Our dealers keep losing feed, seed and cement plants that still stack sacks by hand. I want to offer them a robot arm that palletizes filled woven sacks, delivered with its stand and gripper. Plan on 200 a year. It's a mid-priced machine: cost counts, but a stopped bagging line costs the customer more. Dealers install and service it, so they need ordinary tools and a quick swap of whatever wears out.

Sacks weigh 25 to 50 kg and measure up to 700 long, 400 wide and 180 mm thick. We need eight a minute. Pallets stand on the floor anywhere round the arm, a full circle, stacked to 1.2 m including the pallet. The farthest sack's middle is 2.1 m out, and sacks must go down lengthwise or crosswise. Some infeed belts slope about 10 degrees, so the gripper has to tilt to match. Some customers will fit their own multi-sack tools: rate the arm at 210 kg at 2.7 m reach to the wrist centre, with the load's centre 240 mm beyond the flange. The flange must be ISO 9409-1-125-6-M10. If air or power fails, it mustn't drop the sack or sag.

Plants are dusty and get washed down, so IP65. They have 400 V three-phase and air at 6 bar. Keep the machine under 1.8 tonnes so a common forklift can place it, and within 1.5 m square on the floor, bolted to concrete. The control cabinet is a separate job. We have turning, milling, welding, sheet metal, a paint line and an assembly hall with a crane. Outside we can use foundries, forges, moulders, gear cutters, heat treaters, platers, board assemblers and the usual drive and pneumatics suppliers.

## Design

**1. What the stack and the rating ask**

Two load cases govern. The arm must carry 210 kg at full stretch, its centre 240 mm beyond the flange. The gripper must hold a 50 kg sack, which I take at 2 g.

Height matters as much as reach. The wrist centre rides about 740 mm above the sack's lowest point: 215 mm of wrist and 524 mm down to where the cloth sags between the fingertips. The opening fingers swing down to 731 mm. To clear a 1.2 m stack with some margin, the wrist centre must stand at about 1.97 m.

**2. Six axes in series, on a 500 mm pedestal**

A four-axis linkage arm is simpler, but it keeps its flange level and can't match a sloping belt. A gantry would need legs around every pallet. So I use six axes: 350 mm from A1 to A2, a 1,150 mm link arm and a 1,200 mm forearm.

The gripper turns freely only while the wrist is bent 90° or less, so over the stack the forearm mustn't point upward. On the floor, the highest wrist centre with a level forearm is 675 + 1,150 − 41 = 1,784 mm, which is too low. Raised by 500 mm, the link arm leans 43° at that height and the wrist reaches 2.34 m.

**3. A2 gets a gas-and-oil balancer**

At full stretch A2 bears about 10,000 N m with the load hanging down, and some 11,000 with the wrist straight. An unaided drive would need nearly twice the rating of the chosen reducer. A counterweight 0.5 m behind the axis would need 5,600 / (9.81 × 0.5) = 1,140 kg, which breaks the mass limit.

A 56 mm cylinder with a 40 mm rod has 1,206 mm² of ring area. At 250 bar it pulls 30 kN. With the arm leaning 85° the lever is 185 mm, so it takes off 5,600 N m and leaves 4,400 to 5,400. Two 0.95 l accumulators hold the nitrogen.

**4. Torque on each axis**

Motor stall torque × ratio × 0.8 exceeds the reducer's rating on every axis, so the reducers set the limits.

- A1, 4,900 N m rated, 12,000 peak: stretched out with its load hanging down, the arm has an estimated 2,800 kg m². Peak torque gives 4.3 rad/s² up to 70°/s; above that, 3,000 rpm at the motor, the torque falls.
- A2, 5,600 rated: needs up to 5,400.
- A3, 5,300 rated: needs about 4,400, from the load at 1.66 m and the wrist at about 1.15 m; the forearm nearly balances over the elbow.
- A4 and A5, 1,400 rated: 210 × 9.81 × 0.455 m = 940, plus the wrist's own weight.
- A6, 800 rated: allows the full load 388 mm off its axis.

Twenty-four M12 screws on a 384 mm circle hold the A2 case. At 14,000 N m each passes 3.0 kN by friction, which needs 20 kN of clamping at a coefficient of 0.15.

**5. Wrist motors behind the elbow**

Three 12 kg motors at the wrist would load A2 and A3 at full reach. Behind the elbow they help to balance the forearm. Jointed shafts run forward to three nested lines: a hollow input for A4, a tube inside it for A5 and a shaft inside that for A6. A4 and A5 have a 90/24 spur stage. A6 has its whole 153:1 in the last reducer, so 2,000 N m at the flange is only 13 N m in its slender gear train, before losses.

**6. More than a full turn at A1**

A fixed stop always costs some of the circle. Here a dog on the reducer pushes a sleeved pin along a 32° arc track before it stops, which allows ±185°. The cables rise through the hollow reducer.

**7. Jaws that lock without air**

Suction is a poor match for dusty woven cloth. Fingers under the sack carry it by shape: two jaws of six stainless fingers, at 106 mm pitch. Holding them shut by air pressure alone would fail with the supply, so each jaw has a toggle whose links stand 2° past centre.

At 2 g, half the sack at the fingertips (490 N × 150 mm) plus a press cylinder (483 N × 100 mm) makes 122 N m on a jaw. Over a 45.3 mm lever that is 2.7 kN along the links, but only 2 × 2,700 × sin 2° = 190 N at the knee. That force pushes the piston against its end. A 63 mm cylinder gives 1,870 N at 6 bar, ample to push the knee back over centre.

Two press plates steady the sack from above. Check valves hold their air, and spring brakes hold the arm.

**8. Where the weight goes**

Base, column, link arm, wrist body and fork are ductile iron, for stiffness. The forearm, gear housing and wrist covers are aluminium A356, because their weight counts far from A2.

The pedestal is a welded steel box under a 24 mm top. A2's peak plus the balancer, 19,600 N m, over anchor rows 1,120 mm apart pulls 17.5 kN on a row of three. The anchors have yet to be chosen, for an arm over a corner too.

**9. Lines that must flex**

Motor and sensor cables run up the arm in clamps, with loops at the joints. The gripper's hose and signal cable form a separate harness. The wrist draws it from a spring retractor above the forearm, and it unplugs at a block on the forearm's side.

**Making it, at 200 a year**

- Nine housings are sand cast. Die tooling wouldn't pay at this volume. Castings need draft, reachable cores and raised faces for milling.
- Plates are laser cut, and bent where needed. The thick pedestal top is plasma cut, then faced and drilled after welding so that the base sits flat.
- Shafts, pins and sleeves are turned. The sleeves' bearing seats are ground in line.
- Spur gears are hobbed, case hardened and superfinished.
- Motors, reducers, mitre gears, bearings, seals, air cylinders, valves and hose fittings are bought.

**Assembly and service**

1. Weld and machine the pedestal.
2. Join column, A1 reducer and base, then bolt them down.
3. Add the A2 reducer with the link arm, and the A1 and A2 motors.
4. Pin on the balancer with the link arm upright.
5. Add the forearm with the A3 reducer and its motor, then the jointed shafts and wrist motors.
6. Build the wrist's neck and gear housing on a bench from the inner shafts outward, and bolt them on. Their stubs slide into the shafts' hubs. Then add the fork with its gears, the A5 and A6 reducers and the tool flange, and leak-test the wrist.
7. Fit the connection box, gripper and harnesses, fill the gear rooms and zero the axes.

For service, oil plugs and gauge cartridges are reached from outside, and the dress harness comes off without opening the arm.

**Check against the brief**

- 2.7 m reach: 2,696 mm with the link arm at its 85° limit, so met as rounded and 4 mm short of an exact 2,700.
- 210 kg: not shown. A2 has 200 N m in hand on estimated weights, and nitrogen 20 °C colder costs the balancer about 380. It needs a stronger balancer or reducer. Castings and the reducers' main bearings are to be load-tested.
- 1.2 m stack, 2.1 m out: met, 2.34 m with the gripper free to turn.
- Full circle: met, ±185°.
- Sloping belt: met where the forearm dips 10° or more, which keeps A5 within 90°.
- Sack size: met, 446 mm between the finger faces, 207 mm under the raised presses and open ends for the length.
- Eight a minute: to be tested. The planned cycle is 6.1 s against 7.5 s, with a 120° swing; a half turn each way adds about 1 s.
- Air or power failure: the jaws' hold is met as drawn, 50 × sin 2° = 1.7 mm past centre; its tolerances are to be worked out. A2's brake must hold (5,400 + 380) / 267 = 22 N m with cold nitrogen. The brakes' torques must be specified, then tested under full load.
- 50 kg sack: the toggle's hold is met by the sums above; jaws and rails are to be load-tested.
- Quick swap with ordinary tools: to be tested on the dress harness.
- IP65: to be tested.
- Under 1.8 t: met by estimate, 1,570 kg without a sack.
- 1.5 m square: met. The floor plate is 1,200 × 1,280 mm, and the rear plug stands about 25 mm past it.
- Flange, 400 V and 6 bar: met, with six M10 on a 125 mm circle, 400 V motors and cylinders sized at 6 bar.
- Cost: not costed.

Weak spots still open:

- The dress hose bends to an estimated 45 mm radius where about 70 is usual, so it is a wear part. The hose guide or rail clamp must move to ease the bend.
- The cable loops flex tightly near the ends of A1, A2 and A3; work out their radii and shift the clamps to suit.
- With the wrist bent past 90° the gripper can meet the forearm, and the cell's program must prevent it.
- The opening jaws sweep outward, so beside a placed sack the next one must drop from above that layer. I have to ask the buyer whether sacks bear that, up to 180 mm.
- Thick lugs in the forearm, link arm, wrist body and fork may hide shrinkage. The first castings should be X-rayed, and any faulty lug cored or fed better.
- The largest milled seats must be gauged to size.

design.py (build123d, millimetres) builds the pieces and their assembly, and ends with product, the parts list, where each made piece names the folder of its shop programs. Its other words: bodies: what moves as one, the first standing still; joins: how the copies of a body hold; joints: a tree, each at 0 in the pose drawn; loops: pins that close a linkage; couples: gears, screws, belts and cables; followers: pushed along until they touch; order: each copy with the way it comes from, and how far; show: about six seconds of the product at work; stands: false if it is held, hung or bolted down; mounted: what a wall, door or bench holds; pushed: stays until it is moved on; yearly: how many are made in a year; spec: the ratings, loads, sizes and flows of such a product; drives: what moves each axis; tools: tool points with their payload; harnesses: wires and cables with their ends, holds and runs, cut to length. Part 1 of 6:

FILE: design.py
"""Six-axis sack palletizing robot, 210 kg at 2.7 m, on a pedestal and with a pneumatic finger gripper."""

import contextlib
import functools
import math
from bisect import bisect
from itertools import accumulate
from typing import NamedTuple

from build123d import *


class Ring(NamedTuple):
    """A circle of socket screws: thread, length, pitch circle and angles."""
    m: int
    length: float
    pcd: float
    angles: tuple


class Reducer(NamedTuple):
    """A cycloidal reducer, z from its carrier's face inward: diameters, the case flange's two faces, and its screws."""
    length: float
    carrier: float
    spigot: float
    bore: float
    nose: float
    outer: float
    pilot: float
    flange: tuple
    carrier_screws: Ring
    case_screws: Ring


class Motor(NamedTuple):
    """A servo motor, z from its flange rearward: the ends of stator, brake and resolver cap."""
    square: float
    flange: float
    stator: float
    brake: float
    cap: float
    pilot: float
    shaft: float
    shaft_length: float
    screws: Ring


class Drilling(NamedTuple):
    """A hole from a point on a face. kind: drill, tap, ream or spot (flat-bottomed); a blind one ends in the drill's point."""
    at: Vector
    along: Vector
    d: float
    depth: float
    kind: str = "drill"
    blind: bool = False


def pilot(seat):
    """The pilot for a seat, H7/h6."""
    return seat - 0.02


def spaced(count, first=0.0):
    return tuple(first + 360 * k / count for k in range(count))


# Axes
PEDESTAL_H = 500
A2_OUT, A2_UP, LINK, FOREARM, A4_DROP, WRIST = 350, 675, 1150, 1200, 41, 215
TURN, LEAN, ELBOW, GRIPPER_TURN = -148, 25, -9, -2
PITCH = 90 - LEAN - ELBOW  # the flange looks straight down
LEAD_IN, RING_LEAD = 0.5, (1.15, 2)  # RING_LEAD: width and depth of the 30 degree cone that an O-ring or lip enters by
SQUEEZED = 0.8  # what is left of a seal's thickness
THREAD_PITCH = {3: 0.5, 4: 0.7, 5: 0.8, 6: 1.0, 8: 1.25, 10: 1.5, 12: 1.75, 14: 1.5, 16: 2.0, 18: 1.0, 22: 1.5, 24: 3.0, 42: 1.5, 70: 2.0}  # 14, 18, 22, 42 and 70 are fine
TAP_DRILL = {3: 2.5, 4: 3.3, 5: 4.2, 6: 5.0, 8: 6.8, 10: 8.5, 12: 10.2, 14: 12.5, 16: 14.0, 18: 17.0, 22: 20.5, 24: 21.0, 42: 40.5}
CLEAR = {3: 3.4, 4: 4.5, 5: 5.5, 6: 6.6, 8: 9.0, 10: 11.0, 12: 13.5, 16: 17.5, 24: 25.0}
CAP_HEAD = {3: (5.5, 2.5), 4: (7, 3), 5: (8.5, 4), 6: (10, 5), 8: (13, 6), 10: (16, 8), 12: (18, 10), 16: (24, 14)}  # ISO 4762: head, key

# Reducers and motors
GROUPS_OF_FIVE = tuple(middle + 10 * k for middle in (30, 150, 270) for k in range(-2, 3))
GROUPS_OF_SEVEN = tuple(middle + 12 * k for middle in spaced(3, 90) for k in range(-3, 4))
A1 = Reducer(130, 370, 160, 130, 400, 480, 400, (25, 120), Ring(16, 60, 310, spaced(12, 15)), Ring(12, 120, 450, spaced(20, 9)))
A2 = Reducer(115, 325, 160, 46, 350, 416, 350, (28, 55), Ring(16, 55, 285, spaced(16, 11.25)), Ring(12, 50, 384, spaced(24, 7.5)))
A3 = Reducer(98, 262, 120, 46, 286, 340, 286, (25, 50), Ring(16, 55, 215, spaced(12, 15)), Ring(10, 50, 314, spaced(20, 9)))
A4 = Reducer(68, 180, 100, 56, 200, 244, 168, (38, 60), Ring(8, 35, 162, spaced(20, 9)), Ring(10, 190, 222, GROUPS_OF_FIVE))
A5 = Reducer(56, 152, 84, 41, 172, 214, 172, (26, 52), Ring(10, 55, 122, spaced(10, 18)), Ring(8, 50, 194, GROUPS_OF_SEVEN))
A6 = Reducer(40, 132, 63, 31, 166, 188, 150, (6, 27), Ring(8, 20, 100, spaced(12, 15)), Ring(5, 30, 176, spaced(16, 11.25)))
MAIN_MOTOR = Motor(180, 16, 118, 168, 218, 170, 32, 58, Ring(12, 35, 215, spaced(4, 45)))
WRIST_MOTOR = Motor(126, 12, 125, 200, 228, 110, 24, 50, Ring(8, 30, 145, spaced(4, 45)))
MOTOR_PILOT_H, SPIGOT_H, PILOT_H = 3.5, 5, 12
MAIN_SEAL, ELBOW_SEAL, CENTRE_SEAL, PINION_SEAL, A6_SEAL = (45, 62, 8), (45, 60, 8), (150, 180, 15), (17, 30, 7), (12, 24, 7)  # DIN 3760
FACE_RINGS = {A2: 169, A3: 129, A4: 109, A5: 140}  # O-rings in the carriers' faces
PILOT_GROOVE = (4, 8)  # from a case's flange
INPUT_BEARING = (45, 60, 22)  # the needle bearing behind the teeth of the long A3 input gear
WEB_T, INPUT_COLLAR, A5_SCREW_SEAT = 3, (16, 24), 40
SEAL_WAY, DOWEL = 50, (12, 24)
INPUT_GEARS = {"A1": 95, "A2": 145, "A3": 255}  # reach from the motor flange
DIAMOND = (0.12, 0.05)  # a diamond pin's land, as a part of its diameter, and its play
CLAMP_L, CLAMP_PITCH, CLAMP_W = 26, 62, 78
SPOT_FACE, PLUG_FACE = (26, 2), {14: 21, 22: 30}
CARTRIDGE_REACH, CARTRIDGE_GAP, GAUGE_WAY = 25, 1.5, 20  # mastering: from a cartridge's seat to its pin's tip, the tip's clearance, and room for the dial gauge

# Base, z from its underside
FOOTPRINT, FOOT_R, FOOT_W, FOOT_H, FOOT_WAIST = 830, 500, 215, 26, 345
BASE_H, BASE_ROOF = 215, 35
BASE_CONE = [(0, 10), (335, 10), (318, 45), (222, 180), (198, 198), (196, BASE_H), (0, BASE_H)]
BASE_ROOM = [(0, -1), (312, -1), (300, 40), (203, BASE_H - BASE_ROOF), (0, BASE_H - BASE_ROOF)]
EAR_ROWS = [(0, 290, 178, 412), (165, 208, 104, 388), (182, 196, 94, 366), (200, 120, 60, 190)]  # z, half widths at root and tip, reach
EAR_ROOT = 130
FORK_SLOT = (196, 362, 92, 160)  # y from, to, z from, to
EAR_ROOM = [(-1, 270, 164, 397), (160, 190, 92, 374)]
BASE_BOLTS = [(sx * a, sy * b) for sx in (1, -1) for sy in (1, -1) for a, b in ((372, 262), (262, 372))]
BASE_PINS = [(325, 325), (-325, -325)]
CABLE_WAY, CABLE_BORE = 120, 84
BOX_W, BOX_D, BOX_H, BOX_TILT, BOX_FOOT = 240, 200, 285, 10, (-352, 0, 26)
BOX_WAY_Z, POST_R, POST_TOP, SHELF_Z = 78, 290, 304, 207
STOP_R, STOP_TRAVEL, STOP_PIN_D, STOP_WAY, STOP_SLEEVE = 265, 16, (24, 30), (24.5, 12), (45, 70)  # the trailing stop of A1
STOP_PLATE, STOP_PLATE_T = (-303, 243, 124), 15.88  # rear edge, inner radius, half width
STOP_SCREWS = [(x, s * y) for x, y in ((-291, 88), (-286, 111)) for s in (1, -1)]
A1_DRAIN, DRAIN_Z, DRAIN_FACE, DRAIN_RING = (88, 75), 196, 177, 12  # x and y of the oil hole through the carrier
EARTH_PILLAR = (98, 142)
BOX_SCREWS = [(x, y) for x in (-78, 78) for y in (42, 114)]

# Column, about A1 with x toward the arm and z from the base's underside
COLUMN_Z = BASE_H + A1.flange[1]
COLUMN_FOOT = [(0, COLUMN_Z), (240, COLUMN_Z), (240, 374), (234, 386), (212, 394), (150, 399), (0, 403)]
COLUMN_ROWS = [(-522, 578, 642, -58, 60), (-490, 528, 680, -68, 98), (-420, 478, 688, -74, 126), (-240, 378, 694, -78, 186),
               (0, 345, 748, -78, 232), (150, 352, 830, -78, 232), (280, 392, 872, -78, 212), (410, 474, 858, -70, 150)]  # x, z from, to, y from, to
COLUMN_FULL, COLUMN_WALL, COLUMN_FACE, BOWL_FLOOR = (4.3, 2.9, 0.03), 16, -5, 25
BOWL = [(217, COLUMN_FACE), (220, 0), (215, 100), (204, 160), (182, 215), (150, 262)]  # radius, y
BOWL_R, BOWL_RIM_Y, BOWL_SLANT = 160, 160, (0.27, 1, 0.26)
A1_MOTOR_AT, WELL_FLOOR = (-114, 52), 385
WELL, WELL_BAY = (-222, 70, -52, 156), (-262, 490)  # x from, to, y from, to; x and z of the bay for the sockets
SPINE_Y = -80
A1_GAUGE, A1_MASTER = (258, -68), -90  # radius and angle of the cartridge; A1 as it is mastered
FOOT_TAB = (245, 112)  # radius and angle of the tab across from it
SPINE = [(-526, 640), (-526, 570), (-420, 474), (-225, 372), (150, 372), (200, 520), (200, 866), (110, 822), (20, 756), (-240, 698), (-480, 692)]  # x, z
TAIL_WINDOW = (-375, 565, 70, 100)  # x, z, width, height
SHOULDER_ROOM, STOP_LUG = 274, (234, 273, 192.5, 269.5)  # radii, angles from +x toward +z
A2_NOTCH, A2_MASTER = (229, 320, -86), 60  # radius, angle and y on the link arm; its lean as it is mastered
BALANCER_PIVOT, BALANCER_Y, BALANCER_ARM = (-450, 610), -243, 190
TAIL_BOSS_Y, PIVOT_D, PIVOT_DEPTH = -213, 36, 60

# Link arm, z from A2 to A3
LINK_PARTING, LINK_WALL = -235, 11
LINK_ROWS = [(0, 210, -140, -319), (120, 207, -140, -328), (280, 186, -150, -350), (460, 160, -166, -370), (660, 138, -166, -362),
             (830, 134, -156, -335), (960, 141, -186, -318), (1060, 156, -199, -312), (LINK, 170, -199, -312)]  # z, half width, inner and outer face
LINK_FACETS = (38, 14, 26)  # set-in of the inner and of the outer face, corner radius
SHOULDER_FACE, SHOULDER_BACK, ELBOW_FACE, ELBOW_FLOOR = COLUMN_FACE - A2.flange[1], -143, -195, -225
ELBOW_FACED = 344
ELBOW_PAD = [(0, ELBOW_FLOOR), (140, ELBOW_FLOOR), (290, -150), (0, -150)]  # the flange under the A3 reducer tapers into the arm's wall
SHOULDER_HUB = [(0, SHOULDER_FACE), (208, SHOULDER_FACE), (210, -132), (216, -142), (219, LINK_PARTING), (206, -300), (180, -315), (0, -315)]
ELBOW_HUB = [(0, ELBOW_FACE), (168, ELBOW_FACE), (178, -205), (181, LINK_PARTING), (176, -300), (160, -317), (0, -317)]
SHOULDER_POCKET = [(0, SHOULDER_FACE + 10), (172, SHOULDER_FACE + 10), (169, -123), (0, -123)]
SHOULDER_BORE = (344, 62)  # diameter and depth to which that pocket is milled round the A2 reducer's case
ELBOW_RECESS = [(0, ELBOW_FLOOR), (150, ELBOW_FLOOR), (162, -237), (158, -290), (134, -302), (131, -370), (0, -370)]
SCOOP = [(-150, -260), (-150, -195), (-300, -20), (-345, 110), (-345, -260)]  # y, z
HORN_ANGLES, HORN_R, HORN_WEB_R, HORN_W, BUFFER_R = (2, 135), 266, 226, 46, 242
EYE_SLOT_W, EYE_PIN_D, LOBE_R, LOBE_Y = 44, 25, 66, (-180, -323)
EYE_WEB_ENDS = [(-170, -125, 46, 70), (-150, -125, -60, -35)]  # x and z from, to: the web behind the slot ends bluntly
EYE_PIN_L, EYE_SCREWS = 128, Ring(6, 16, 39, spaced(2, 90))
EYE_SPACER = (25.2, 32, 12)  # the rod's bearing floats between two of them in the slot, which stays as cast
LINK_VENT, VENT_CORE, GATE_FLAT = 765, [(0, -200), (25, -200), (22, -115), (0, -115)], LINK + 178
A3_GAUGE = (210, 20)  # radius and angle of the cartridge; A3 is mastered with the forearm square to the link arm

# Forearm, x from A3 toward the wrist
FOREARM_REAR, FOREARM_END, FOREARM_WALL, REAR_PLATE, FRONT_WALL = -200, 765, 15, 34, 42
FOREARM_ROWS = [(-180, -200, 150, 112, 5.0, 3.4), (0, -196, 160, 110, 4.5, 2.4), (150, -186, 146, 112, 3.6, 2.1), (300, -175, 112, 116, 2.8, 2.0),
                (480, -165, 86, 120, 2.2, 2.0), (650, -163, 81, 122, 2.0, 2.0), (FOREARM_END, -163, 81, 122, 2.0, 2.0)]  # x, z from, to, half width, fullness below and above
REAR_OUTLINE = [(0, -208), (138, -203), (138, -40), (104, 156), (0, 160), (-104, 156), (-138, -40), (-138, -203)]  # y, z
A3_FACE, A3_FLOOR, A3_WALL, A3_MOTOR_FACE = ELBOW_FACE + A3.flange[1], -94, -82, 116
A3_BOSS = [(0, A3_FACE), (170, A3_FACE), (174, 0), (160, 22), (134, 62), (124, A3_MOTOR_FACE), (0, A3_MOTOR_FACE)]
A3_MOTOR_PAD, TUBE_WAY, A3_PLUG_Y = 249, 40, -122
COUPLING_AT, COUPLING_SCREWS = (146, -14, 140), [(0, -14), (0, 14)]  # x, z and y of the block where the dress hose is plugged in
FOREARM_PADS = [(-150, 178), (205, 174)]  # x, z of the mounting pads on top
ELBOW_LUG, ELBOW_BUFFER_Y, ELBOW_LUG_END = (222, -8, 43), -146, -166  # radius, and the angles of its two faces
BUFFER = (38, 26, 8)  # diameter, height, stud
HOSE_POST, HOSE_ANGLE = (480, 92), 55  # x and z of the pad for the post that carries the dress hose, and its slant
MOTOR_SPOTS = {"A4": (85.5, 221), "A5": (85.5, 319), "A6": (96, 90)}  # radius and angle about A4

# Wrist, from the wrist centre with x along A4 and y along A5
A4_FACE, A5_FACE, WRIST_FLANGE_T = -235, 60, 22
NECK_ROWS = [(-216, 62, 61), (-190, 57, 56), (-120, 53, 53), (-60, 51, 51), (0, 49, 48)]  # x, half height, half width
NECK_COLLAR = 69
WRIST_HUB = [(0, -A5_FACE), (42, -A5_FACE), (44, -52), (53, -22), (56, 0), (62, 22), (75, 34), (76, A5_FACE), (0, A5_FACE)]
NECK_BORE, NECK_SEAT, NECK_ROOM, GEAR_ROOM_R = 78, 55, 82, 39
NECK_FLANGE, NECK_SCREWS = (17, 6), Ring(5, 16, 89, spaced(4, 45))  # depth of the neck sleeve's flange, and its thickness
FORK_GAP, RIGHT_ARM, LEFT_ARM, LEFT_FLOOR = 63, A5_FACE + A5.flange[0], -108, -75
A6_FACE, CROSS_X, CROSS_BORE = 199, 118, 45
SWING_END = A6_FACE - A6.flange[1]
FORK_ROWS = [(26, 83, 82, 102, 40, 94, -60, 30, 3), (62, 84, 83, 89, 40, 94, -68, 34, 3), (100, 85, 84, 71, 40, 92, -76, 42, 4), (124, 88, 86, 58, 42, 92, -80, 46, 5),
             (146, 93, 91, 47, 44, 93, -84, 44, 7), (SWING_END, 95, 93, 39, 39, 94, -93, 39, 16)]  # x; y on the parting; y and z of the rib's, the front's and the left corner; their rounding
FORK_FLOOR, FORK_ROUNDS, FORK_BLEND = [(84, 0), (85.5, 27), (106, 48), (164, 128)], (24, 40), 12  # x and z of the saddle between the cheeks
CHEEK_FACE, CHEEK_ROUND, CHEEK_RIB, RING_ROUND = 71, 22, (40, 22, 104), 6  # the left cheek's inner face, its rim, and the rib from its hub into the saddle; the right cheek's rim
RIB_FLANK = [(-0.5, -3), (1.5, 1.5), (4.5, 4), (7.5, 7), (10.5, 13)]  # depth, and how much wider
SWING_BOSS_CONE = [(0, -40), (34, -40), (29, -27), (23, -23), (21, -17), (19, -3), (16, 0), (0, 0)]
OVAL = (76, 56, 112)  # radii of the two ends, their distance
GEAR_POCKET_R, BEVEL_ROOM = 37, [(0, 95), (26, 95), (42, 112), (54, 150), (54, SWING_END + 40), (0, SWING_END + 54)]
CROSS_SCREWS = Ring(5, 16, 58, spaced(4, 45))
COVER_SCREWS = [(x, s * z) for x, z in ((-54, 33), (8, 62), (66, 53), (120, 45)) for s in (1, -1)]
CAP_GRIP, COVER_T, COVER_ROUND, COVER_SINK, GASKET_T = 12, 13, 8, 6, 0.5
CAST_DRAFT, COVER_RECESS = 3, (70, 5)  # degrees; diameter and depth of the cover's hollows over the gears
CAP_RIM, CAP_TOP, CAP_ROUND, CAP_CROWN, CAP_SEAT_DEPTH = A5.flange[1], 105, 24, 220, 5  # from the A5 face; radii of the dome's shoulder and crown
CAP_ROOM = [(0, CAP_RIM - 10), (77, CAP_RIM - 10), (75, 70), (46, 86), (0, 92)]
CAP_PLUGS, CAP_PLUG_Z, CAP_HANDLE = [polar(72, a) for a in spaced(3, 30)], 87, polar(50, 80)
CAP_LEDGE_W, CAP_LEDGE_Z = 18, 68  # the curved recess of each group of screws
A5_STOP, A5_STOP_AT, WRIST_BUFFER = 125.5, (-135, 53.5), (25, 10, 6)  # where the buffers meet the neck: angle, x and z; diameter, height, stud
A4_GAUGE_R, A5_NOTCH, A5_MASTER, A6_PIN = 95, (-56.5, -51), 60, (4, 6)  # A4 and A6 are mastered at 0, A6 by a pin through skirt and flange

# Wrist gearing
GEARBOX_X, GEARBOX_WALL, GEARBOX_WEB, GEARBOX_SPIGOT, GEARBOX_ROOM, PINION_ROOM = FOREARM_END - FOREARM, 78, 24, 124, 156, 56
GEARBOX_L, GEARBOX_DOWEL = A4_FACE - A4.flange[1] - GEARBOX_X, (8, 20)
MODULE, PINION_TEETH, WHEEL_TEETH, WHEEL_W, BACKLASH = 1.5, 24, 90, 16, 0.08  # after hardening, all spur teeth are superfinished in a vibrating tub in place of being ground
STAGES = {"A4": (45, -325), "A5": (30, -349)}  # the wheel's bore and rear face
CROSS_MODULE, CROSS_TEETH, IDLER_TEETH, CROSS_GEAR_Z, CROSS_HUB = 2, 30, 29, 87, 20
LARGE_MITRE, SMALL_MITRE = (2.5, 28, 12, 30, 38, 60, 42), (2, 20, 8, 12, 16, 32, 17)  # module, teeth, face, bore, its two ends from the apex, hub
BEARINGS = {"6001": (12, 28, 8), "6201": (12, 32, 10), "6003": (17, 35, 10), "6204": (20, 47, 14), "6006": (30, 55, 13), "61909": (45, 68, 12), "22205": (25, 52, 18), "22208": (40, 80, 23)}
NEEDLE, TIGHT = (12, 16, 10), 0.02  # TIGHT: interference of a pressed bearing ring
NEEDLE_Z, NEEDLE_SPAN = 34, 60  # two needle cups in the A5 tube's nose keep the A6 shaft from tilting under its overhung mitre gear
SEAT_D = {name: outer - TIGHT for name, (_, outer, _) in BEARINGS.items()}
BEARING_SEATS = {name: (SEAT_D[name], width) for name, (_, _, width) in BEARINGS.items()}
CIRCLIPS = {12: (11.5, 1, 1.1), 16: (15.2, 1, 1.1), 17: (16.2, 1, 1.1), 30: (28.6, 1.5, 1.6), 45: (42.5, 1.75, 1.85)}  # DIN 471: groove, ring, groove width
BORE_CLIPS, SHIM = {32: (33.7, 1.2, 1.3), 52: (55, 2, 2.15)}, (12, 18, 0.5)  # DIN 472; DIN 988
KEYS = {12: (4, 4, 2.5, 14), 15: (5, 5, 3, 20), 24: (8, 7, 4, 32), 25: (8, 7, 4, 20), 30: (8, 7, 4, 14), 32: (10, 8, 5, 40), 45: (8, 7, 4, 14)}  # DIN 6885: width, height, depth, length; the short hub on 45 takes a narrow key
SLIP, K5 = 0.01, 0.01  # play of a shaft in a gear; oversize of a journal in its turning inner ring
PINION_STUB, STUB_DEPTH = -475, 34
SHAFT_D, SHAFT_L, JOINT_D, MOTOR_HUB, STUB_HUB = 28, 840, 20, (38, 66), (34, 19)  # jointed shafts: tube, joint to joint, ball; a hub's diameter, and from motor flange or stub's end to its joint

# Balancer, z from its rear pivot along the rod
BALANCER_BORE, BALANCER_OD, BALANCER_ROD, BALANCER_EYE = 56, 70, 40, (70, 44, 72)  # eye: radius, thickness, reach
BARREL_Z, BARREL_THREAD, HEAD_Z, HEAD_SIZE, HEAD_BORES, HEAD_STEP = 90, 22, (335, 380), (280, 92), (74, 80), 348
ACCUMULATOR_X, OIL_WAY_Z, BALANCER_BAR = 105, 356, 250
ACCUMULATOR = [(62, -125), (65, -100), (58, -62), (38, -32), (20, -22)]  # radius, z from its seat
GLAND_SCREWS, GLAND_T, GLAND_Z = Ring(8, 30, 100, spaced(4, 45)), 16, (-14, 38)
ROD_END, PISTON, GUIDE_BAND, RUNNING_GAP = 94, (485, 519), (1.5, 9.5), 0.4  # from the eye; piston and rod run on guide bands, so much clear of the steel
ROD_EYE = (38, 36, 20)  # radius, thickness, half width of the shank

# Pedestal and connection box
PEDESTAL, TOP_T, WALL_T, FLOOR_T, FLOOR_RIM, RIB_Y = (1040, 1120), 24, 6.35, 15.88, 80, 300
PEDESTAL_WALL_H = PEDESTAL_H - TOP_T - FLOOR_T
PEDESTAL_WINDOW = (0, 190, 520, 200)
AIR_UNIT_Z, AIR_LINE, AIR_PITCH, AIR_HEAD = 432, (-20, 10, 41), 70, (56, 42, 54)  # x, y and z of the regulator on the air line; the three heads
AIR_UNIT_SCREWS = [(AIR_LINE[0] + way * AIR_PITCH / 2, -28) for way in (-1, 1)]
AIR_BOWL, AIR_COLLAR, AIR_GAUGE, AIR_FITTING_L = (48, 92), 34, (44, 24), 22  # diameter and length; from the air line to the bowls; diameter and depth
SHELL_T, LID_T, PANEL_T, BEND_R, BAR = 2.66, 1.9, 4.76, 3.2, 20
BOX_GASKET_T = 1.5
BOX_JOINT = SQUEEZED * BOX_GASKET_T
SHELL_W, SHELL_D = BOX_W - 2 * (LID_T + BOX_JOINT), BOX_D - PANEL_T - BOX_JOINT
BAR_SPOTS = [(y, z) for z in (22, SHELL_D - BAR / 2) for y in (SHELL_T + BAR / 2, BOX_H - SHELL_T - BAR / 2)]
PANEL_SCREW_X = 90
MOTOR_SOCKET, DATA_SOCKET, TOOL_SOCKET, AIR_SOCKET, EARTH_STUD = (-45, 192), (30, 220), (30, 150), (88, 190), (88, 138)
SOCKET_SCREWS = [(x, y) for x in (-16, 16) for y in (-65, 65)]  # bulkhead housing, size 24B
FRONT_COVER, HAND_HOLE = (0, 70, 220, 96), (0, 70, 160, 64)
FRONT_SCREWS = [(x, y) for x in (-96, 96) for y in (38, 102)]
ENTRY_PLATE, ENTRY_T, ENTRY_WAY = (180, 102), 14, 64
BOARD, BOARD_Y, STANDOFF_H = (190, 90, 1.6), 202, 12
RESOLVER_SOCKETS, DATA_NETS = (-72, -46, -20, 20, 46, 72), ("+24V", "GND", "TX_P", "TX_N", "RX_N", "RX_P")
BOARD_SCREWS = [(x, y) for x in (-89, 0, 89) for y in (-39, 39)]

# Gripper, from the flange face with z up and x along the rails
FLANGE_D, FLANGE_BORE, TOOL_SCREWS, TOOL_DOWEL = 160, (80, 8), Ring(10, 35, 125, spaced(6, 30)), (10, 16)  # ISO 9409-1-125-6-M10, centred by its 80 H7
HUB_T, ADAPTER, RISER = 9, (250, 280, 12.7), (40, 32)
RAIL_L, RAIL_W, RAIL_H, RAIL_Y, RAIL_LIP = 730, 40, 80, 120, 4.5
RAIL_SLOT = [(4.1, 0), (4.1, RAIL_LIP), (10, RAIL_LIP), (10, 7.5), (5.2, 12.3)]  # half width, depth; slot 8
RAIL_TOP = -HUB_T - ADAPTER[2] - RISER[1]
RAIL_BOTTOM = RAIL_TOP - RAIL_H
ADAPTER_SCREWS = [(x, y) for x in (-100, 0, 100) for y in (-RAIL_Y, RAIL_Y)]
END_PLATE, END_PLATE_T, LEVER_SLOT = (-RAIL_L / 2, -104, -165, 165), 9.53, (-290, -140, -33, 33)
JAW_X, JAW_OPEN, JAW_SHAFT, BLOCK_H, BLOCK_BOLTS = -232, 60, (25, 392), 36.5, 105
JAW_Z = RAIL_BOTTOM - END_PLATE_T - BLOCK_H
BLOCK_SCREWS = [(JAW_X + s * BLOCK_BOLTS / 2, y) for s in (-1, 1) for y in (-RAIL_Y, RAIL_Y)]
END_SCREWS = [(-345, -RAIL_Y), (-345, RAIL_Y)]
PLATE_T, ARM_Y, ARM_HUB_R, ARM_EDGE, ARM_CLAMP = 12.7, 180, 40, -26, (26, 14)
ARM_OUTLINE = [(-31, 25), (-68, -42), (-71, -78), (-42, -216), (ARM_EDGE, -216), (ARM_EDGE, -98), (-45, -80), (-28, -48), (8, -39)]
CARRIER, CARRIER_TOP, FINGER_SCREWS, ARM_SCREWS = (560, 125), -90, (-106, -199), (-108, -152, -196)
FINGER_COUNT, FINGER_PITCH, FINGER_W, FINGER_TOP, FINGER_TIP = 6, 106, 22, -296, 150
FINGERS = [FINGER_PITCH * (k - (FINGER_COUNT - 1) / 2) for k in range(FINGER_COUNT)]
LEVER_GAP, LEVER_T, TOGGLE_PIN, TOGGLE_BUSH = 21.4, 9.53, 16, (16, 18, 7.9)
KNEE_AT, TOGGLE_L, TOGGLE_T, TOGGLE_OVER = (62, 100), 50, 7.94, 2  # the shut jaw's knee, from the axle; its links; degrees past centre
ANCHOR, ANCHOR_EDGE = (55, 16), 15  # the posts that the toggle bears on
CYLINDER_SLOPE, CYLINDER_D, CYLINDER_L, TRUNNION = 39, 72, 150, 96
JAW_STROKE = 52  # the cylinder's whole stroke: its cushioned ends are the jaw's stops
YOKE_T, YOKE_W, YOKE_L, YOKE_R, YOKE_TOE = 6.35, 80, 50, 10, 1
SHOULDER_L = 8
TRUNNION_Y = YOKE_W / 2 + YOKE_T + 0.1 - SHOULDER_L
YOKE_SCREWS = [(x, y) for y in (14, -14) for x in (-12, 12)]
PRESS_X, PRESS_BODY, PRESS_STROKE, PRESS_PLATE = -132, (48, 112, 180), 150, (70, 300, 6.35)
PRESS_POST, POST_Y = (25, 71), 75  # the press cylinders hang from bridges between the rails
PRESS_SCREWS = [(x, y) for x in (-15, 15) for y in (-46, 46)]
NAME_PLATE, NAME_PLATE_X = (118, 78, 1.52), 15
NAME_SCREWS = [(-53, 0), (53, 0)]
SENSOR_X, SENSOR_ANGLE = -318, (60, 30, 6, 30)  # legs, wall, length
RAIL_CAP_T = 4
CLAMP_SIZES = {"Arm clamp": (46, 52, 83), "Tall arm clamp": (46, 110, 141), "Elbow clamp": (32, 35, 66), "Rear clamp": (30, 32, 62)}  # bore, its height, the top
CLAMP_SCREWS = [(0, -CLAMP_PITCH / 2), (0, CLAMP_PITCH / 2)]

# Dress pack
HOSE_D, LOOP_D, HOSE_WAY = 34.5, 42, 42  # the bores that grip conduit 26 and the conduit 32 on the gripper, and those that the hose slides in
RETRACTOR_X, RETRACTOR_W, RETRACTOR_WALL, RETRACTOR_NOSE = (-430, 300), 240, 8, 30
RETRACTOR_FLOOR, RETRACTOR_ROOM, RETRACTOR_PORTS, RETRACTOR_SCREW = 14, 50, 160, 80  # the ports' pitch; the length of its screws
HOLDERS = {"Hose post": (HOSE_ANGLE, [(HOSE_D, (0, 0, 56), (-0.35, 0.9, 0.25)), (HOSE_WAY + 6, (60, 108, 42), (0.55, 0.55, -0.65))]),  # turn of the foot; bore, middle and way of each ring
           "Rail clamp": (90, [(LOOP_D, (0, 0, 64), (0.15, -0.88, 0.45))]),  # it keeps the retractor's pull off the loop that hangs before the rail
           "Hose clamp": (180 - math.degrees(math.acos(RAIL_W / CLAMP_PITCH)), [(LOOP_D, (0, 4, 68), (-0.72, 0.7, -0.05))])}
GUIDE_L, GUIDE_OUT, GUIDE_AT, GUIDE_SLOPE = 230, 36, (-25, 24), 7  # the tube on the flank: its middle stands so far out, ahead and up from its screw
RAIL_CLAMP_X, HOSE_CLAMP_X = 188, -262


def across(x=0.0, z=0.0, y=0.0, way=1):
    """The plane whose normal runs along y through (x, z)."""
    return Plane((x, y, z), (1, 0, 0), (0, way, 0))


def along(x=0.0, y=0.0, z=0.0, way=1):
    """The plane whose normal runs along x through (y, z); its own y is z."""
    return Plane((x, y, z), (0, way, 0), (way, 0, 0))


def level(z=0.0, x=0.0, y=0.0, way=1):
    return Plane((x, y, z), (1, 0, 0), (0, 0, way))


def side(y=0.0):
    """The side view at y: its own x and y are x and z."""
    return across(y=y, way=-1)


def polar(radius, angle):
    return radius * math.cos(math.radians(angle)), radius * math.sin(math.radians(angle))


def spots(ring):
    return [polar(ring.pcd / 2, a) for a in ring.angles]


def outline(points, radius=0.0):
    """A flat face through points, its corners rounded."""
    face = Face(Wire.make_polygon(points))
    face = face if face.normal_at().Z > 0 else Face(Wire.make_polygon(points[::-1]))
    return face.fillet_2d(radius, face.vertices()) if radius else face


def oblong(x0, x1, y0, y1, radius=0.0):
    return outline([(x0, y0), (x1, y0), (x1, y1), (x0, y1)], radius)


def window(x, y, w, h, radius=0.0):
    return oblong(x - w / 2, x + w / 2, y - h / 2, y + h / 2, radius)


def egg(r0, r1, distance):
    """Two circles on x and their tangents."""
    angle = math.degrees(math.acos((r0 - r1) / distance))
    (ax, ay), (bx, by) = polar(r0, angle), polar(r1, angle)
    return Face(Wire([Edge.make_three_point_arc((ax, ay), (-r0, 0), (ax, -ay)), Edge.make_line((ax, -ay), (distance + bx, -by)),
                      Edge.make_three_point_arc((distance + bx, -by), (distance + r1, 0), (distance + bx, by)), Edge.make_line((distance + bx, by), (ax, ay))]))


def oval(x0, x1, y0, y1, low, high, draft=0.0):
    """A section that is highest on x = 0, the parting. low, high: how full it is, 2 an ellipse, 6 nearly square."""
    middle, half, halves = (y0 + y1) / 2, (y1 - y0) / 2, []
    for reach, way in ((x1, 1), (x0, -1)):
        turns = [(k * math.pi / 400, 2 / (low if (k < 200) == (way > 0) else high)) for k in range(401)]
        fine = [Vector(reach * round(math.sin(t), 9) ** power, middle - way * half * math.copysign(abs(math.cos(t)) ** power, math.cos(t))) for t, power in turns]
        fine = [Vector(p.X, middle + (p.Y - middle) * (1 - draft * abs(p.X) / half)) for p in fine]
        run = [0, *accumulate((b - a).length for a, b in zip(fine, fine[1:]))]
        marks = [(bisect(run, s := run[-1] * k / 12) - 1, s) for k in range(1, 12)]
        points = [fine[0], *(fine[i] + (fine[i + 1] - fine[i]) * ((s - run[i]) / (run[i + 1] - run[i])) for i, s in marks), fine[-1]]
        halves.append(Edge.make_spline(points, [Vector(s, draft) * (way * run[-1] / 12) for s in (1, -1)], parameters=list(range(13)), scale=False))
    return Face(Wire(halves))


def smooth(rows, count=14):
    """Rows at even steps, on curves that pass through the given ones and never overshoot them."""
    rates = [[(v - u) / (b[0] - a[0]) for u, v in zip(a, b)] for a, b in zip(rows, rows[1:])]
    slopes = [rates[0], *([2 * p * q / (p + q) if p * q > 0 else 0 for p, q in zip(a, b)] for a, b in zip(rates, rates[1:])), rates[-1]]
    for i in range(count):
        x = rows[0][0] + (rows[-1][0] - rows[0][0]) * i / (count - 1)
        k = min(bisect([r[0] for r in rows], x), len(rows) - 1) - 1
        h = rows[k + 1][0] - rows[k][0]
        t = (x - rows[k][0]) / h
        yield [(1 + 2 * t) * (1 - t) ** 2 * a + t * (1 - t) ** 2 * h * p + t * t * (3 - 2 * t) * b + t * t * (t - 1) * h * q
               for a, b, p, q in zip(rows[k], rows[k + 1], slopes[k], slopes[k + 1])]


def spin(profile, plane=Plane.XY, mode=Mode.ADD):
    """Feature: a half section of (radius, height) points, revolved about the plane's normal."""
    return revolve(plane.location * Plane.XZ.location * outline(profile), Axis(plane.origin, plane.z_dir), mode=mode)


def boss(d, z0, z1, plane=Plane.XY, mode=Mode.ADD):
    """Feature: a cylinder on the plane's normal."""
    return spin([(0, z0), (d / 2, z0), (d / 2, z1), (0, z1)], plane, mode)


def bore(d, z0, z1, plane=Plane.XY):
    return boss(d, z0, z1, plane, Mode.SUBTRACT)


def slab(face, z0, z1, plane=Plane.XY, mode=Mode.ADD):
    """Feature: a flat face, extruded between two heights over the plane."""
    return extrude(plane.offset(z0).location * face, z1 - z0, dir=plane.z_dir, mode=mode)


def blend(sections, plane=Plane.XY, mode=Mode.ADD, ruled=False):
    """Feature: a loft through (height, face) sections over the plane."""
    return loft([plane.offset(z).location * face for z, face in sections], ruled=ruled, mode=mode)


def seats(plane, steps):
    """Feature: a stepped seat of (diameter, depth) under the plane, each step with its lead-in, which a third item may give."""
    profile, top = [(0, 0)], 0
    for d, depth, *lead in steps:
        wide, deep = lead[0] if lead else (LEAD_IN, LEAD_IN)
        profile += [(d / 2 + wide, -top), (d / 2, -top - deep), (d / 2, -depth)]
        top = depth
    return spin([*profile, (0, -top)], plane, Mode.SUBTRACT)


def holes(plane, points, d, depth, kind="drill", blind=False):
    """Holes that go in under the plane."""
    return [Drilling(plane.from_local_coords((x, y, 0)), -plane.z_dir, d, depth, kind, blind) for x, y in points]


def tapped(plane, ring, grip):
    """Blind threads for a ring of screws that clamp so thick a piece."""
    return holes(plane, spots(ring), ring.m, math.ceil(ring.length - grip + 1.5 * THREAD_PITCH[ring.m]), "tap", True)


def cleared(plane, ring, depth):
    return holes(plane, spots(ring), CLEAR[ring.m], depth)


def doweled(plane, reducer):
    return holes(plane, [(reducer.carrier_screws.pcd / 2, 0)], DOWEL[0], DOWEL[1] / 2 + 1, "ream", True)


def clamp_holes(plane):
    return holes(plane, CLAMP_SCREWS, 6, 12, "tap", True)


def stud_hole(plane, d=BUFFER[2], depth=14):
    return holes(plane, [(0, 0)], d, depth, "tap", True)


def radial(plane, radius, angle, z=0.0):
    """The plane that looks outward from the given plane's normal."""
    return Plane(plane.from_local_coords((*polar(radius, angle), z)), plane.z_dir, plane.from_local_coords((*polar(1, angle), 0)) - plane.origin)


def spot_faces(plane, points, d, depth):
    """Flat seats in the plane, cut from so high above it."""
    return holes(plane.offset(depth), points, d, depth, "spot")


def plug_hole(plane, wall, sunk, m=14):
    """The seat and thread of an oil plug, and its way through so thick a wall."""
    way = holes(plane, [(0, 0)], m, wall, "tap") if wall <= 1.8 * m else stud_hole(plane, m) + holes(plane, [(0, 0)], 10, wall)
    return spot_faces(plane, [(0, 0)], PLUG_FACE[m], sunk) + way


def gauge_hole(plane, wall, sunk=0):
    """The seat and thread of a mastering cartridge."""
    return spot_faces(plane, [(0, 0)], GAUGE_WAY, sunk) * (sunk > 0) + holes(plane, [(0, 0)], 10, wall, "tap")


def notch(plane):
    """The cone whose lowest point a cartridge's pin finds."""
    return holes(plane, [(0, 0)], 6, 1, blind=True)


def wrist_dowel(plane):
    return holes(plane, [(0, A4.case_screws.pcd / 2)], GEARBOX_DOWEL[0], GEARBOX_DOWEL[1] / 2 + 1, "ream", True)


def flank(radius, angle, y, way):
    """The face of a lug that turns about y, looking along its path."""
    (x, z), (dx, dz) = polar(radius, angle), polar(1, angle + 90 * way)
    return Plane((x, y, z), (0, 1, 0), (dx, 0, dz))


def drill_size(hole):
    """The drill's diameter and the depth of its full diameter."""
    if hole.kind == "tap":
        return TAP_DRILL[hole.d], hole.depth + 2 * THREAD_PITCH[hole.d] * hole.blind
    if hole.kind == "ream":
        return hole.d - (0.2 if hole.d <= 13 else 0.5), hole.depth
    return hole.d, hole.depth


def drill(drillings):
    """Feature: all of a piece's holes."""
    tools = []
    for hole in drillings:
        d, depth = drill_size(hole)
        profile = [(0, -1), (hole.d / 2, -1), (hole.d / 2, hole.depth)]
        if hole.blind and d < hole.d:
            profile += [(d / 2, z) for z in sorted({hole.depth, depth})]
        profile.append((0, depth + 0.3 * d * hole.blind))
        tools.append(Plane(hole.at, z_dir=hole.along).location * Solid.revolve(Plane.XZ.location * outline(profile), 360, Axis.Z))
    add(tools, mode=Mode.SUBTRACT, clean=False)


# ---------------------------------------------------------------- castings: body (the pattern), rooms (the cores), machined faces
BOX_PLANE = Plane(BOX_FOOT, (0, -1, 0), (-math.cos(math.radians(BOX_TILT)), 0, math.sin(math.radians(BOX_TILT))))
BASE_SEAT = [(A1.spigot, SPIGOT_H + 1)]
BASE_DRAIN = along(DRAIN_FACE, A1_DRAIN[1], DRAIN_Z)
ROOF_SEAT = level(BASE_H - BASE_ROOF + SPOT_FACE[1], way=-1)
BASE_BOLT_HOLES = cleared(level(BASE_H), A1.carrier_screws, BASE_ROOF) + holes(level(FOOT_H), BASE_BOLTS, CLEAR[24], FOOT_H)
BASE_HOLES = (holes(level(FOOT_H), BASE_PINS, 20, FOOT_H, "ream") + holes(BOX_PLANE, [*BOX_SCREWS, EARTH_PILLAR], 8, 16, "tap", True) + doweled(level(BASE_H), A1)
              + spot_faces(ROOF_SEAT, spots(A1.carrier_screws), *SPOT_FACE) + holes(level(POST_TOP), STOP_SCREWS, 10, 22, "tap", True)
              + plug_hole(BASE_DRAIN, DRAIN_FACE - A1_DRAIN[0], 28) + holes(level(BASE_H), [A1_DRAIN], 11, BASE_H - DRAIN_Z + 6, blind=True))


def stop_track():
    """The arc that the trailing stop's pin slides in, behind A1."""
    middle = Edge.make_three_point_arc(*(polar(STOP_R, 180 + way * STOP_TRAVEL) for way in (-1, 0, 1)))
    with BuildSketch(mode=Mode.PRIVATE) as track:
        SlotArc(middle, STOP_WAY[0])
    return track.face()


def foot_outline(inset):
    half, waist = FOOTPRINT / 2 - inset, FOOT_WAIST - inset
    toe, heel = math.sqrt((FOOT_R + 15 - inset) ** 2 - half ** 2), FOOTPRINT / 2 - FOOT_W + inset
    corner = [(waist, heel - 45), (half, heel), (half, toe), (toe, half), (heel, half), (heel - 45, waist)]
    return outline([(x * c - y * s, x * s + y * c) for c, s in ((1, 0), (0, 1), (-1, 0), (0, -1)) for x, y in corner], 60)


def ear_outline(root, tip, reach):
    half = [(root, EAR_ROOT), (tip, reach), (-tip, reach), (-root, EAR_ROOT)]
    return outline(half + [(-x, -y) for x, y in half], 28)


@functools.cache
def base_body():
    with BuildPart() as base:
        blend([(0, foot_outline(0)), (FOOT_H, foot_outline(1.5))])
        spin(BASE_CONE)
        blend([(z, ear_outline(*row)) for z, *row in EAR_ROWS], ruled=True)
        low, high = (BOX_PLANE.from_local_coords((0, h, 0)) for h in (-BOX_FOOT[2] / math.cos(math.radians(BOX_TILT)), BOX_H))
        blend([(0, oblong(low.X, -150, -BOX_W / 2 - 14, BOX_W / 2 + 14, 12)), (high.Z, oblong(high.X, -150, -BOX_W / 2 - 4, BOX_W / 2 + 4, 12))])
        spin([(0, BASE_H), (200, BASE_H), (204, SHELF_Z), (POST_R - 8, SHELF_Z), (POST_R, BASE_H), (POST_R + 3, 320), (0, 320)], mode=Mode.SUBTRACT)
    return base.part


@functools.cache
def base_rooms():
    """The room under the roof with its cable ways, and the two fork slots."""
    y0, y1, z0, z1 = FORK_SLOT
    with BuildPart() as rooms:
        spin(BASE_ROOM)
        blend([(z, ear_outline(*row)) for z, *row in EAR_ROOM])
        for way in (1, -1):
            slab(oblong(way * (y0 - 12), way * FOOTPRINT, z0 - 12, 2 * BASE_H, 24), -350, 350, along(), Mode.SUBTRACT)
            slab(outline([(way * (y0 + 6), z0), (way * y1, z0), (way * (y1 - 8), z1), (way * y0, z1)], 18), -300, 300, along())
        blend([(-1, oblong(-328, -150, -118, 118, 20)), (BASE_H - BASE_ROOF, oblong(-296, -150, -110, 110, 20))])
        spin([(0, 100), (A1.bore / 2 + 8, 100), (A1.bore / 2 + 3, BASE_H + 40), (0, BASE_H + 40)])
        slab(window(0, BOX_WAY_Z, CABLE_WAY, CABLE_WAY, 40), -190, 1, BOX_PLANE)
    return rooms.part


def make_base():
    with BuildPart() as base:
        add(base_body())
        add(base_rooms(), mode=Mode.SUBTRACT)
        seats(level(BASE_H), BASE_SEAT)
        slab(window(-POST_R, 0, 120, 2 * BOX_W), POST_TOP, POST_TOP + 10, mode=Mode.SUBTRACT)
        slab(stop_track(), SHELF_Z - STOP_WAY[1], SHELF_Z + 1, mode=Mode.SUBTRACT)
        drill(BASE_BOLT_HOLES + BASE_HOLES)
    return base.part


A2_AXIS = across(A2_OUT, A2_UP)
RIM_PLANE = Plane((A2_OUT, BOWL_RIM_Y, A2_UP), z_dir=BOWL_SLANT)
RIM_CUT = [(0, 0), (BOWL_R + 28, 0), (BOWL_R + 110, -26), (BOWL_R + 300, -26), (BOWL_R + 300, 200), (0, 200)]
A1_MOTOR_PLANE, A2_MOTOR_PLANE = level(WELL_FLOOR, *A1_MOTOR_AT), A2_AXIS.offset(BOWL_FLOOR)
A2_PLANE, TAIL_PLANE = across(A2_OUT, A2_UP, COLUMN_FACE, -1), across(*BALANCER_PIVOT, TAIL_BOSS_Y, -1)
MOTOR_SEAT = [(MAIN_MOTOR.pilot, MOTOR_PILOT_H + 0.5), (MAIN_SEAL[1], MOTOR_PILOT_H + 0.5 + MAIN_SEAL[2] + 2)]
COLUMN_SEATS = {"A1": (level(COLUMN_Z, way=-1), [(A1.pilot, PILOT_H, RING_LEAD), (CENTRE_SEAL[1], PILOT_H + CENTRE_SEAL[2] + 1, RING_LEAD)]),
                "A1 motor": (A1_MOTOR_PLANE, [*MOTOR_SEAT, (SEAL_WAY, WELL_FLOOR - COLUMN_Z - PILOT_H + 1)]),
                "A2": (A2_PLANE, [(A2.spigot, SPIGOT_H + 1)]), "A2 motor": (A2_MOTOR_PLANE, [*MOTOR_SEAT, (SEAL_WAY, BOWL_FLOOR - COLUMN_FACE - SPIGOT_H)]),
                "pivot": (TAIL_PLANE, [(PIVOT_D, PIVOT_DEPTH)])}
COLUMN_CLAMPS = [Plane((0, WELL[2], 700), (0, 0, 1), (0, 1, 0)), across(-20, 470, SPINE_Y, -1)]
A1_MOTOR_HOLES = holes(A1_MOTOR_PLANE, spots(MAIN_MOTOR.screws), 12, WELL_FLOOR - COLUMN_Z, "tap")
A2_CARRIER_HOLES = cleared(A2_PLANE, A2.carrier_screws, BOWL_FLOOR - COLUMN_FACE)
A1_FILLER = level(WELL_FLOOR - SPOT_FACE[1], 25, 110)
A1_CARTRIDGE = level(POST_TOP + STOP_PLATE_T + CARTRIDGE_GAP + CARTRIDGE_REACH, *polar(*A1_GAUGE))
A2_TIP = Vector(A2_OUT, A2_UP) + Vector(polar(A2_NOTCH[0], A2_NOTCH[1] - A2_MASTER))
A2_CARTRIDGE = level(A2_TIP.Y - CARTRIDGE_GAP - CARTRIDGE_REACH, A2_TIP.X, A2_NOTCH[2], -1)
COLUMN_HOLES = (plug_hole(A1_FILLER, A1_FILLER.origin.Z - COLUMN_Z - PILOT_H, SPOT_FACE[1], 22) + gauge_hole(A1_CARTRIDGE, A1_CARTRIDGE.origin.Z - COLUMN_Z, 6) + gauge_hole(A2_CARTRIDGE, 24, 25)
                + spot_faces(A2_MOTOR_PLANE.offset(-SPOT_FACE[1]), spots(A2.carrier_screws), *SPOT_FACE) + doweled(A2_PLANE, A2) + clamp_holes(COLUMN_CLAMPS[0]) + clamp_holes(COLUMN_CLAMPS[1])
                + tapped(level(COLUMN_Z, way=-1), A1.case_screws, A1.flange[1] - A1.flange[0]) + A2_CARRIER_HOLES
                + A1_MOTOR_HOLES + holes(A2_PLANE, spots(MAIN_MOTOR.screws), 12, BOWL_FLOOR - COLUMN_FACE, "tap"))


def sector(r0, r1, a0, a1):
    inner, outer = ([polar(r, a) for a in (a0, (a0 + a1) / 2, a1)] for r in (r0, r1))
    return Face(Wire([Edge.make_line(inner[0], outer[0]), Edge.make_three_point_arc(*outer), Edge.make_line(outer[2], inner[2]), Edge.make_three_point_arc(*inner[::-1])]))


@functools.cache
def column_body():
    r0, r1, a0, a1 = STOP_LUG
    with BuildPart() as column:
        blend([(x, oval(y0, y1, z0, z1, *COLUMN_FULL)) for x, z0, z1, y0, y1 in smooth(COLUMN_ROWS, 20)], along())
        blend([(depth, outline([(-150 + (x + 150) * f, 560 + (z - 560) * f ** 2) for x, z in SPINE], 30)) for depth, f in ((0, 1), (-SPINE_Y - 7, 0.992), (-SPINE_Y, 0.975))], side(), ruled=True)
        spin([(0, -2), (SHOULDER_ROOM - 8, -2), (SHOULDER_ROOM, -10), (SHOULDER_ROOM + 4, -120), (0, -120)], A2_AXIS, Mode.SUBTRACT)
        with BuildSketch(Plane.XY.shift_origin((A2_OUT, 0, 0)).offset(A2_UP)):
            with BuildLine():
                Spline(*BOWL[1:], tangents=((-0.02, 1), (-0.8, 1)))
                Polyline(BOWL[-1], (0, BOWL[-1][1]), (0, COLUMN_FACE), *BOWL[:2])
            make_face()
        revolve(axis=Axis(A2_AXIS.origin, A2_AXIS.z_dir))
        spin(RIM_CUT, RIM_PLANE, Mode.SUBTRACT)
        slab(outline([(-517, -110), (-521, 0), (-517, 110), (-560, 110), (-560, -110)]), 500, 720, mode=Mode.SUBTRACT)
        spin(COLUMN_FOOT)
        for (x, y), way in ((polar(*A1_GAUGE), 1), (polar(*FOOT_TAB), -1)):
            blend([(depth, oblong(x - half, x + half, COLUMN_Z, COLUMN_Z + high)) for depth, half, high in ((way * 190, 24, 19), (way * 13 - y, 13, 14))], side())
        blend([(-WELL[3] - 12, oblong(-228, -96, 366, 444, 20)), (0, oblong(-236, -90, 354, 450, 20))], side())
        blend([(0, oblong(-45, 45, -BOWL[1][0] - 9, -200, 6)), (75, oblong(-40, 40, -BOWL[1][0] - 7, -200, 6))], A2_AXIS)
        spin([(0, -30), (68, -30), (64, -90), (56, TAIL_BOSS_Y), (0, TAIL_BOSS_Y)], across(*BALANCER_PIVOT))
        blend([(0, sector(r0 - 3, r1 + 17, a0 - 1, a1 + 1)), (HORN_W - SHOULDER_FACE, sector(r0, r1, a0, a1))], across(A2_OUT, A2_UP, way=-1))
    return column.part

@functools.cache
def column_openings():
    """The bowl's mouth, the well of the A1 motor, the cable way, a window in the tail and the hollow of the tail boss, each with its core print."""
    (x, z, w, h), (x0, x1, y0, y1) = TAIL_WINDOW, WELL
    with BuildPart() as openings:
        for rear, floor in ((x0, WELL_FLOOR), WELL_BAY):
            slab(outline([(rear + 2, y0), (x1 - 2, y0), (x1, 0), (x1 - 6, y1), (rear + 6, y1), (rear, 0)], 16), floor, 870)
        slab(outline([(-200, 852), (0, 860), (200, 852), (200, 880), (-200, 880)]), -400, 200, along(), Mode.SUBTRACT)
        spin([(0, 50), (BOWL_R + 4, 50), (BOWL_R - 3, 300), (0, 300)], A2_AXIS)
        spin([(0, COLUMN_Z - 70), (CABLE_BORE / 2, COLUMN_Z - 55), (CABLE_BORE / 2, WELL_FLOOR + 1), (0, WELL_FLOOR + 1)], level(x=16))
        blend([(-190, window(x, z, w - 8, h - 8, 26)), (-45, window(x, z, w, h, 30))], side())
        spin([(0, -20), (36, -20), (32, -135), (15, -148), (12, TAIL_BOSS_Y - 30), (0, TAIL_BOSS_Y - 30)], across(*BALANCER_PIVOT))
    return openings.part


@functools.cache
def column_rooms():
    """The hollow with the bowl of the A2 motor."""
    y0, wall = WELL[2], COLUMN_WALL
    with BuildPart() as rooms:
        blend([(x, oval(v0 + wall, v1 - wall, z0 + wall + 2, z1 - wall - 2, *COLUMN_FULL)) for x, z0, z1, v0, v1 in list(smooth(COLUMN_ROWS, 20))[1:-3]], along())
        slab(window(0, 0, 1200, 600), 0, WELL_FLOOR, mode=Mode.SUBTRACT)
        bore(2 * (SHOULDER_ROOM + wall), -120, BOWL_FLOOR, A2_AXIS)
        spin([(0, BOWL_FLOOR), (BOWL[0][0] - wall, BOWL_FLOOR), *((r - wall, y) for r, y in BOWL[2:]), (0, BOWL[-1][1])], A2_AXIS)
        spin(RIM_CUT, RIM_PLANE.offset(-wall), Mode.SUBTRACT)
        slab(window(0, 600, 1400, 800), -y0, 200, side(), Mode.SUBTRACT)
        add(column_openings())
    return rooms.part


def make_column():
    with BuildPart() as column:
        add(column_body())
        add(column_rooms(), mode=Mode.SUBTRACT)
        for plane, steps in COLUMN_SEATS.values():
            seats(plane, steps)
        drill(COLUMN_HOLES)
    return column.part


SHOULDER_PLANE, ELBOW_PLANE, EYE_PLANE = across(y=SHOULDER_FACE), across(0, LINK, ELBOW_FACE), across(-BALANCER_ARM, 0, LOBE_Y[1], -1)
LINK_SEATS = {"A2": (SHOULDER_PLANE, [(A2.pilot, PILOT_H + 1, RING_LEAD)]), "A3": (ELBOW_PLANE, [(A3.spigot, SPIGOT_H + 1)])}
LINK_CLAMPS = [Plane((0, y, z), (0, 0, 1), (0, -1, 0)) for y, z in ((SHOULDER_BACK, -50), (ELBOW_FLOOR, LINK - 62))]
SHOULDER_BUFFERS = [flank(BUFFER_R, angle, SHOULDER_FACE - HORN_W / 2, way) for angle, way in zip(HORN_ANGLES, (-1, 1))]
ELBOW_SEAT = across(0, LINK, ELBOW_FLOOR + SPOT_FACE[1], -1)
SHOULDER_PLUGS = [across(x, -115, SHOULDER_BACK + SPOT_FACE[1], -1) for x in (-75, 75)]
SHOULDER_WALL = SHOULDER_POCKET[-1][1] - SHOULDER_BACK - SPOT_FACE[1]
A2_NOTCH_PLANE = radial(side(A2_NOTCH[2]), *A2_NOTCH[:2])
A3_CARTRIDGE = across(polar(*A3_GAUGE)[0], LINK + polar(*A3_GAUGE)[1], ELBOW_LUG_END - CARTRIDGE_GAP - CARTRIDGE_REACH, -1)
A3_CARRIER_HOLES = cleared(ELBOW_PLANE, A3.carrier_screws, ELBOW_FACE - ELBOW_FLOOR)
LINK_HOLES = (tapped(SHOULDER_PLANE, A2.case_screws, A2.flange[1] - A2.flange[0]) + A3_CARRIER_HOLES + doweled(ELBOW_PLANE, A3) + spot_faces(ELBOW_SEAT, spots(A3.carrier_screws), *SPOT_FACE)
              + plug_hole(ELBOW_SEAT, ELBOW_FACE - ELBOW_SEAT.origin.Y - SPIGOT_H - 1, SPOT_FACE[1], 22) + [hole for plane in SHOULDER_PLUGS for hole in plug_hole(plane, SHOULDER_WALL, SPOT_FACE[1], 22)]
              + notch(A2_NOTCH_PLANE) + gauge_hole(A3_CARTRIDGE, 14, A3_CARTRIDGE.origin.Y - LINK_PARTING)
              + holes(EYE_PLANE, [(0, 0)], EYE_PIN_D, EYE_PIN_L + 1, "ream", True) + tapped(EYE_PLANE, EYE_SCREWS, 5)
              + sum(map(clamp_holes, LINK_CLAMPS), []) + sum(map(stud_hole, SHOULDER_BUFFERS), []))


def link_section(half, inner, outer, wall=0):
    inner_set, outer_set, radius = LINK_FACETS
    right = [(half - outer_set - wall, outer + wall), (half - wall, LINK_PARTING), (half - inner_set * (inner - LINK_PARTING) / 85 - wall, inner - wall)]
    return outline(right + [(-x, y) for x, y in right[::-1]], radius - wall)


def horn_outline():
    """The rim over the shoulder, which swells into a horn at each end."""
    first, last = HORN_ANGLES
    rim = [polar(r, a) for r, a in ((HORN_R, first), (HORN_R - 6, first + 10), (HORN_WEB_R + 6, first + 32), (HORN_WEB_R, (first + last) / 2),
                                    (HORN_WEB_R + 6, last - 32), (HORN_R - 6, last - 10), (HORN_R, last))]
    return Face(Wire([Edge.make_spline([Vector(p) for p in rim]), Edge.make_line(rim[-1], (0, 0)), Edge.make_line((0, 0), rim[0])]))


@functools.cache
def link_body():
    with BuildPart() as horns:
        slab(horn_outline(), 0, HORN_W, side(SHOULDER_FACE))
        fillet(horns.edges().filter_by(GeomType.BSPLINE), 9)
    with BuildPart() as link:
        blend([(z, link_section(*row)) for z, *row in smooth(LINK_ROWS, 16)])
        spin(SHOULDER_HUB, across())
        spin(ELBOW_HUB, across(0, LINK))
        spin([(0, LOBE_Y[0]), (LOBE_R - 8, LOBE_Y[0]), (LOBE_R + 2, LINK_PARTING), (LOBE_R - 2, LOBE_Y[1] + 10), (LOBE_R - 12, LOBE_Y[1]), (0, LOBE_Y[1])], across(-BALANCER_ARM))
        add(horns.part)
        blend([(-y, sector(200 - s, 244 + s, 262 - s / 2, 278 + s / 2)) for y, s in ((ELBOW_BUFFER_Y + 4, 0), (-192, 3))], across(0, LINK, way=-1))
        radius, angle, _ = A2_NOTCH
        blend([(-y, sector(200, r, angle - half, angle + half)) for y, r, half in ((SHOULDER_FACE - 14, radius, 2.5), (-150, radius, 3), (LINK_PARTING, 212, 4))], side(), ruled=True)
        radius, angle = A3_GAUGE
        blend([(-y, Rot(0, 0, angle) * oblong(start, radius + half, -half, half, 5)) for y, start, half in ((A3_CARTRIDGE.origin.Y + 14, 178, 14), (LINK_PARTING, 168, 16))], across(0, LINK, way=-1))
    return link.part


@functools.cache
def link_rooms():
    """The hollow from the scoop at the shoulder to the recess at the elbow, its vent, and the slot for the balancer's eye."""
    with BuildPart() as rooms:
        rows = [(z, link_section(*row, LINK_WALL)) for z, *row in smooth(LINK_ROWS, 16)]
        blend(rows[1:-1])
        spin(ELBOW_PAD, across(0, LINK), Mode.SUBTRACT)
        spin([(0, SHOULDER_BACK), (170, SHOULDER_BACK), (190, -160), (196, LINK_PARTING), (186, -295), (0, -295)], across())
        bore(2 * LOBE_R, -400, LOBE_Y[0] + 2, across(-BALANCER_ARM))
        slab(outline(SCOOP), -BALANCER_ARM + LOBE_R + 6, 260, along())
        spin(ELBOW_RECESS, across(0, LINK))
        spin(VENT_CORE, across(0, LINK_VENT))
        slot = [(-300, -260), (-110, -260), (-140, -40), (-140, 30), (-230, 170), (-300, 170)]
        for face in (outline(slot, 20), *(oblong(*end) for end in EYE_WEB_ENDS)):
            slab(face, -EYE_SLOT_W / 2, EYE_SLOT_W / 2, side(BALANCER_Y))
    return rooms.part


def make_link_arm():
    with BuildPart() as link:
        add(link_body())
        add(link_rooms(), mode=Mode.SUBTRACT)
        spin(SHOULDER_POCKET, across(), Mode.SUBTRACT)
        bore(SHOULDER_BORE[0], -SHOULDER_BORE[1], 0, SHOULDER_PLANE)
        bore(ELBOW_FACED, 0, 20, ELBOW_PLANE)
        slab(window(0, LINK_PARTING, 90, 90), GATE_FLAT, GATE_FLAT + 10, mode=Mode.SUBTRACT)
        for plane, steps in LINK_SEATS.values():
            seats(plane, steps)
        drill(LINK_HOLES)
    return link.part


A3_CASE_PLANE, A3_MOTOR_PLANE, FOREARM_END_PLANE = side(A3_FACE), across(y=A3_MOTOR_FACE), along(FOREARM_END, 0, -A4_DROP)
SHAFT_SPOTS = {axis: polar(*spot) for axis, spot in MOTOR_SPOTS.items()}
PINION_SPOTS = [SHAFT_SPOTS[axis] for axis in STAGES]
INPUT_SEAT = INPUT_BEARING[2] + ELBOW_SEAL[2] + 2
WRIST_MOTOR_PLANES = {axis: along(FOREARM_REAR, y, z - A4_DROP, -1) for axis, (y, z) in SHAFT_SPOTS.items()}
FOREARM_SEATS = {"A3": (A3_CASE_PLANE, [(A3.pilot, PILOT_H + 1, RING_LEAD)]), "input": (side(A3_FLOOR), [(INPUT_BEARING[1] - 2 * TIGHT, INPUT_SEAT), (SEAL_WAY, INPUT_SEAT + 6)]),
                 "A3 motor": (A3_MOTOR_PLANE, [MOTOR_SEAT[0], (70, 36)]), "wrist": (FOREARM_END_PLANE, [(GEARBOX_SPIGOT, SPIGOT_H + 1)]),
                 **{axis: (plane, [(WRIST_MOTOR.pilot, MOTOR_PILOT_H + 0.5), (56, REAR_PLATE + 1)]) for axis, plane in WRIST_MOTOR_PLANES.items()}}
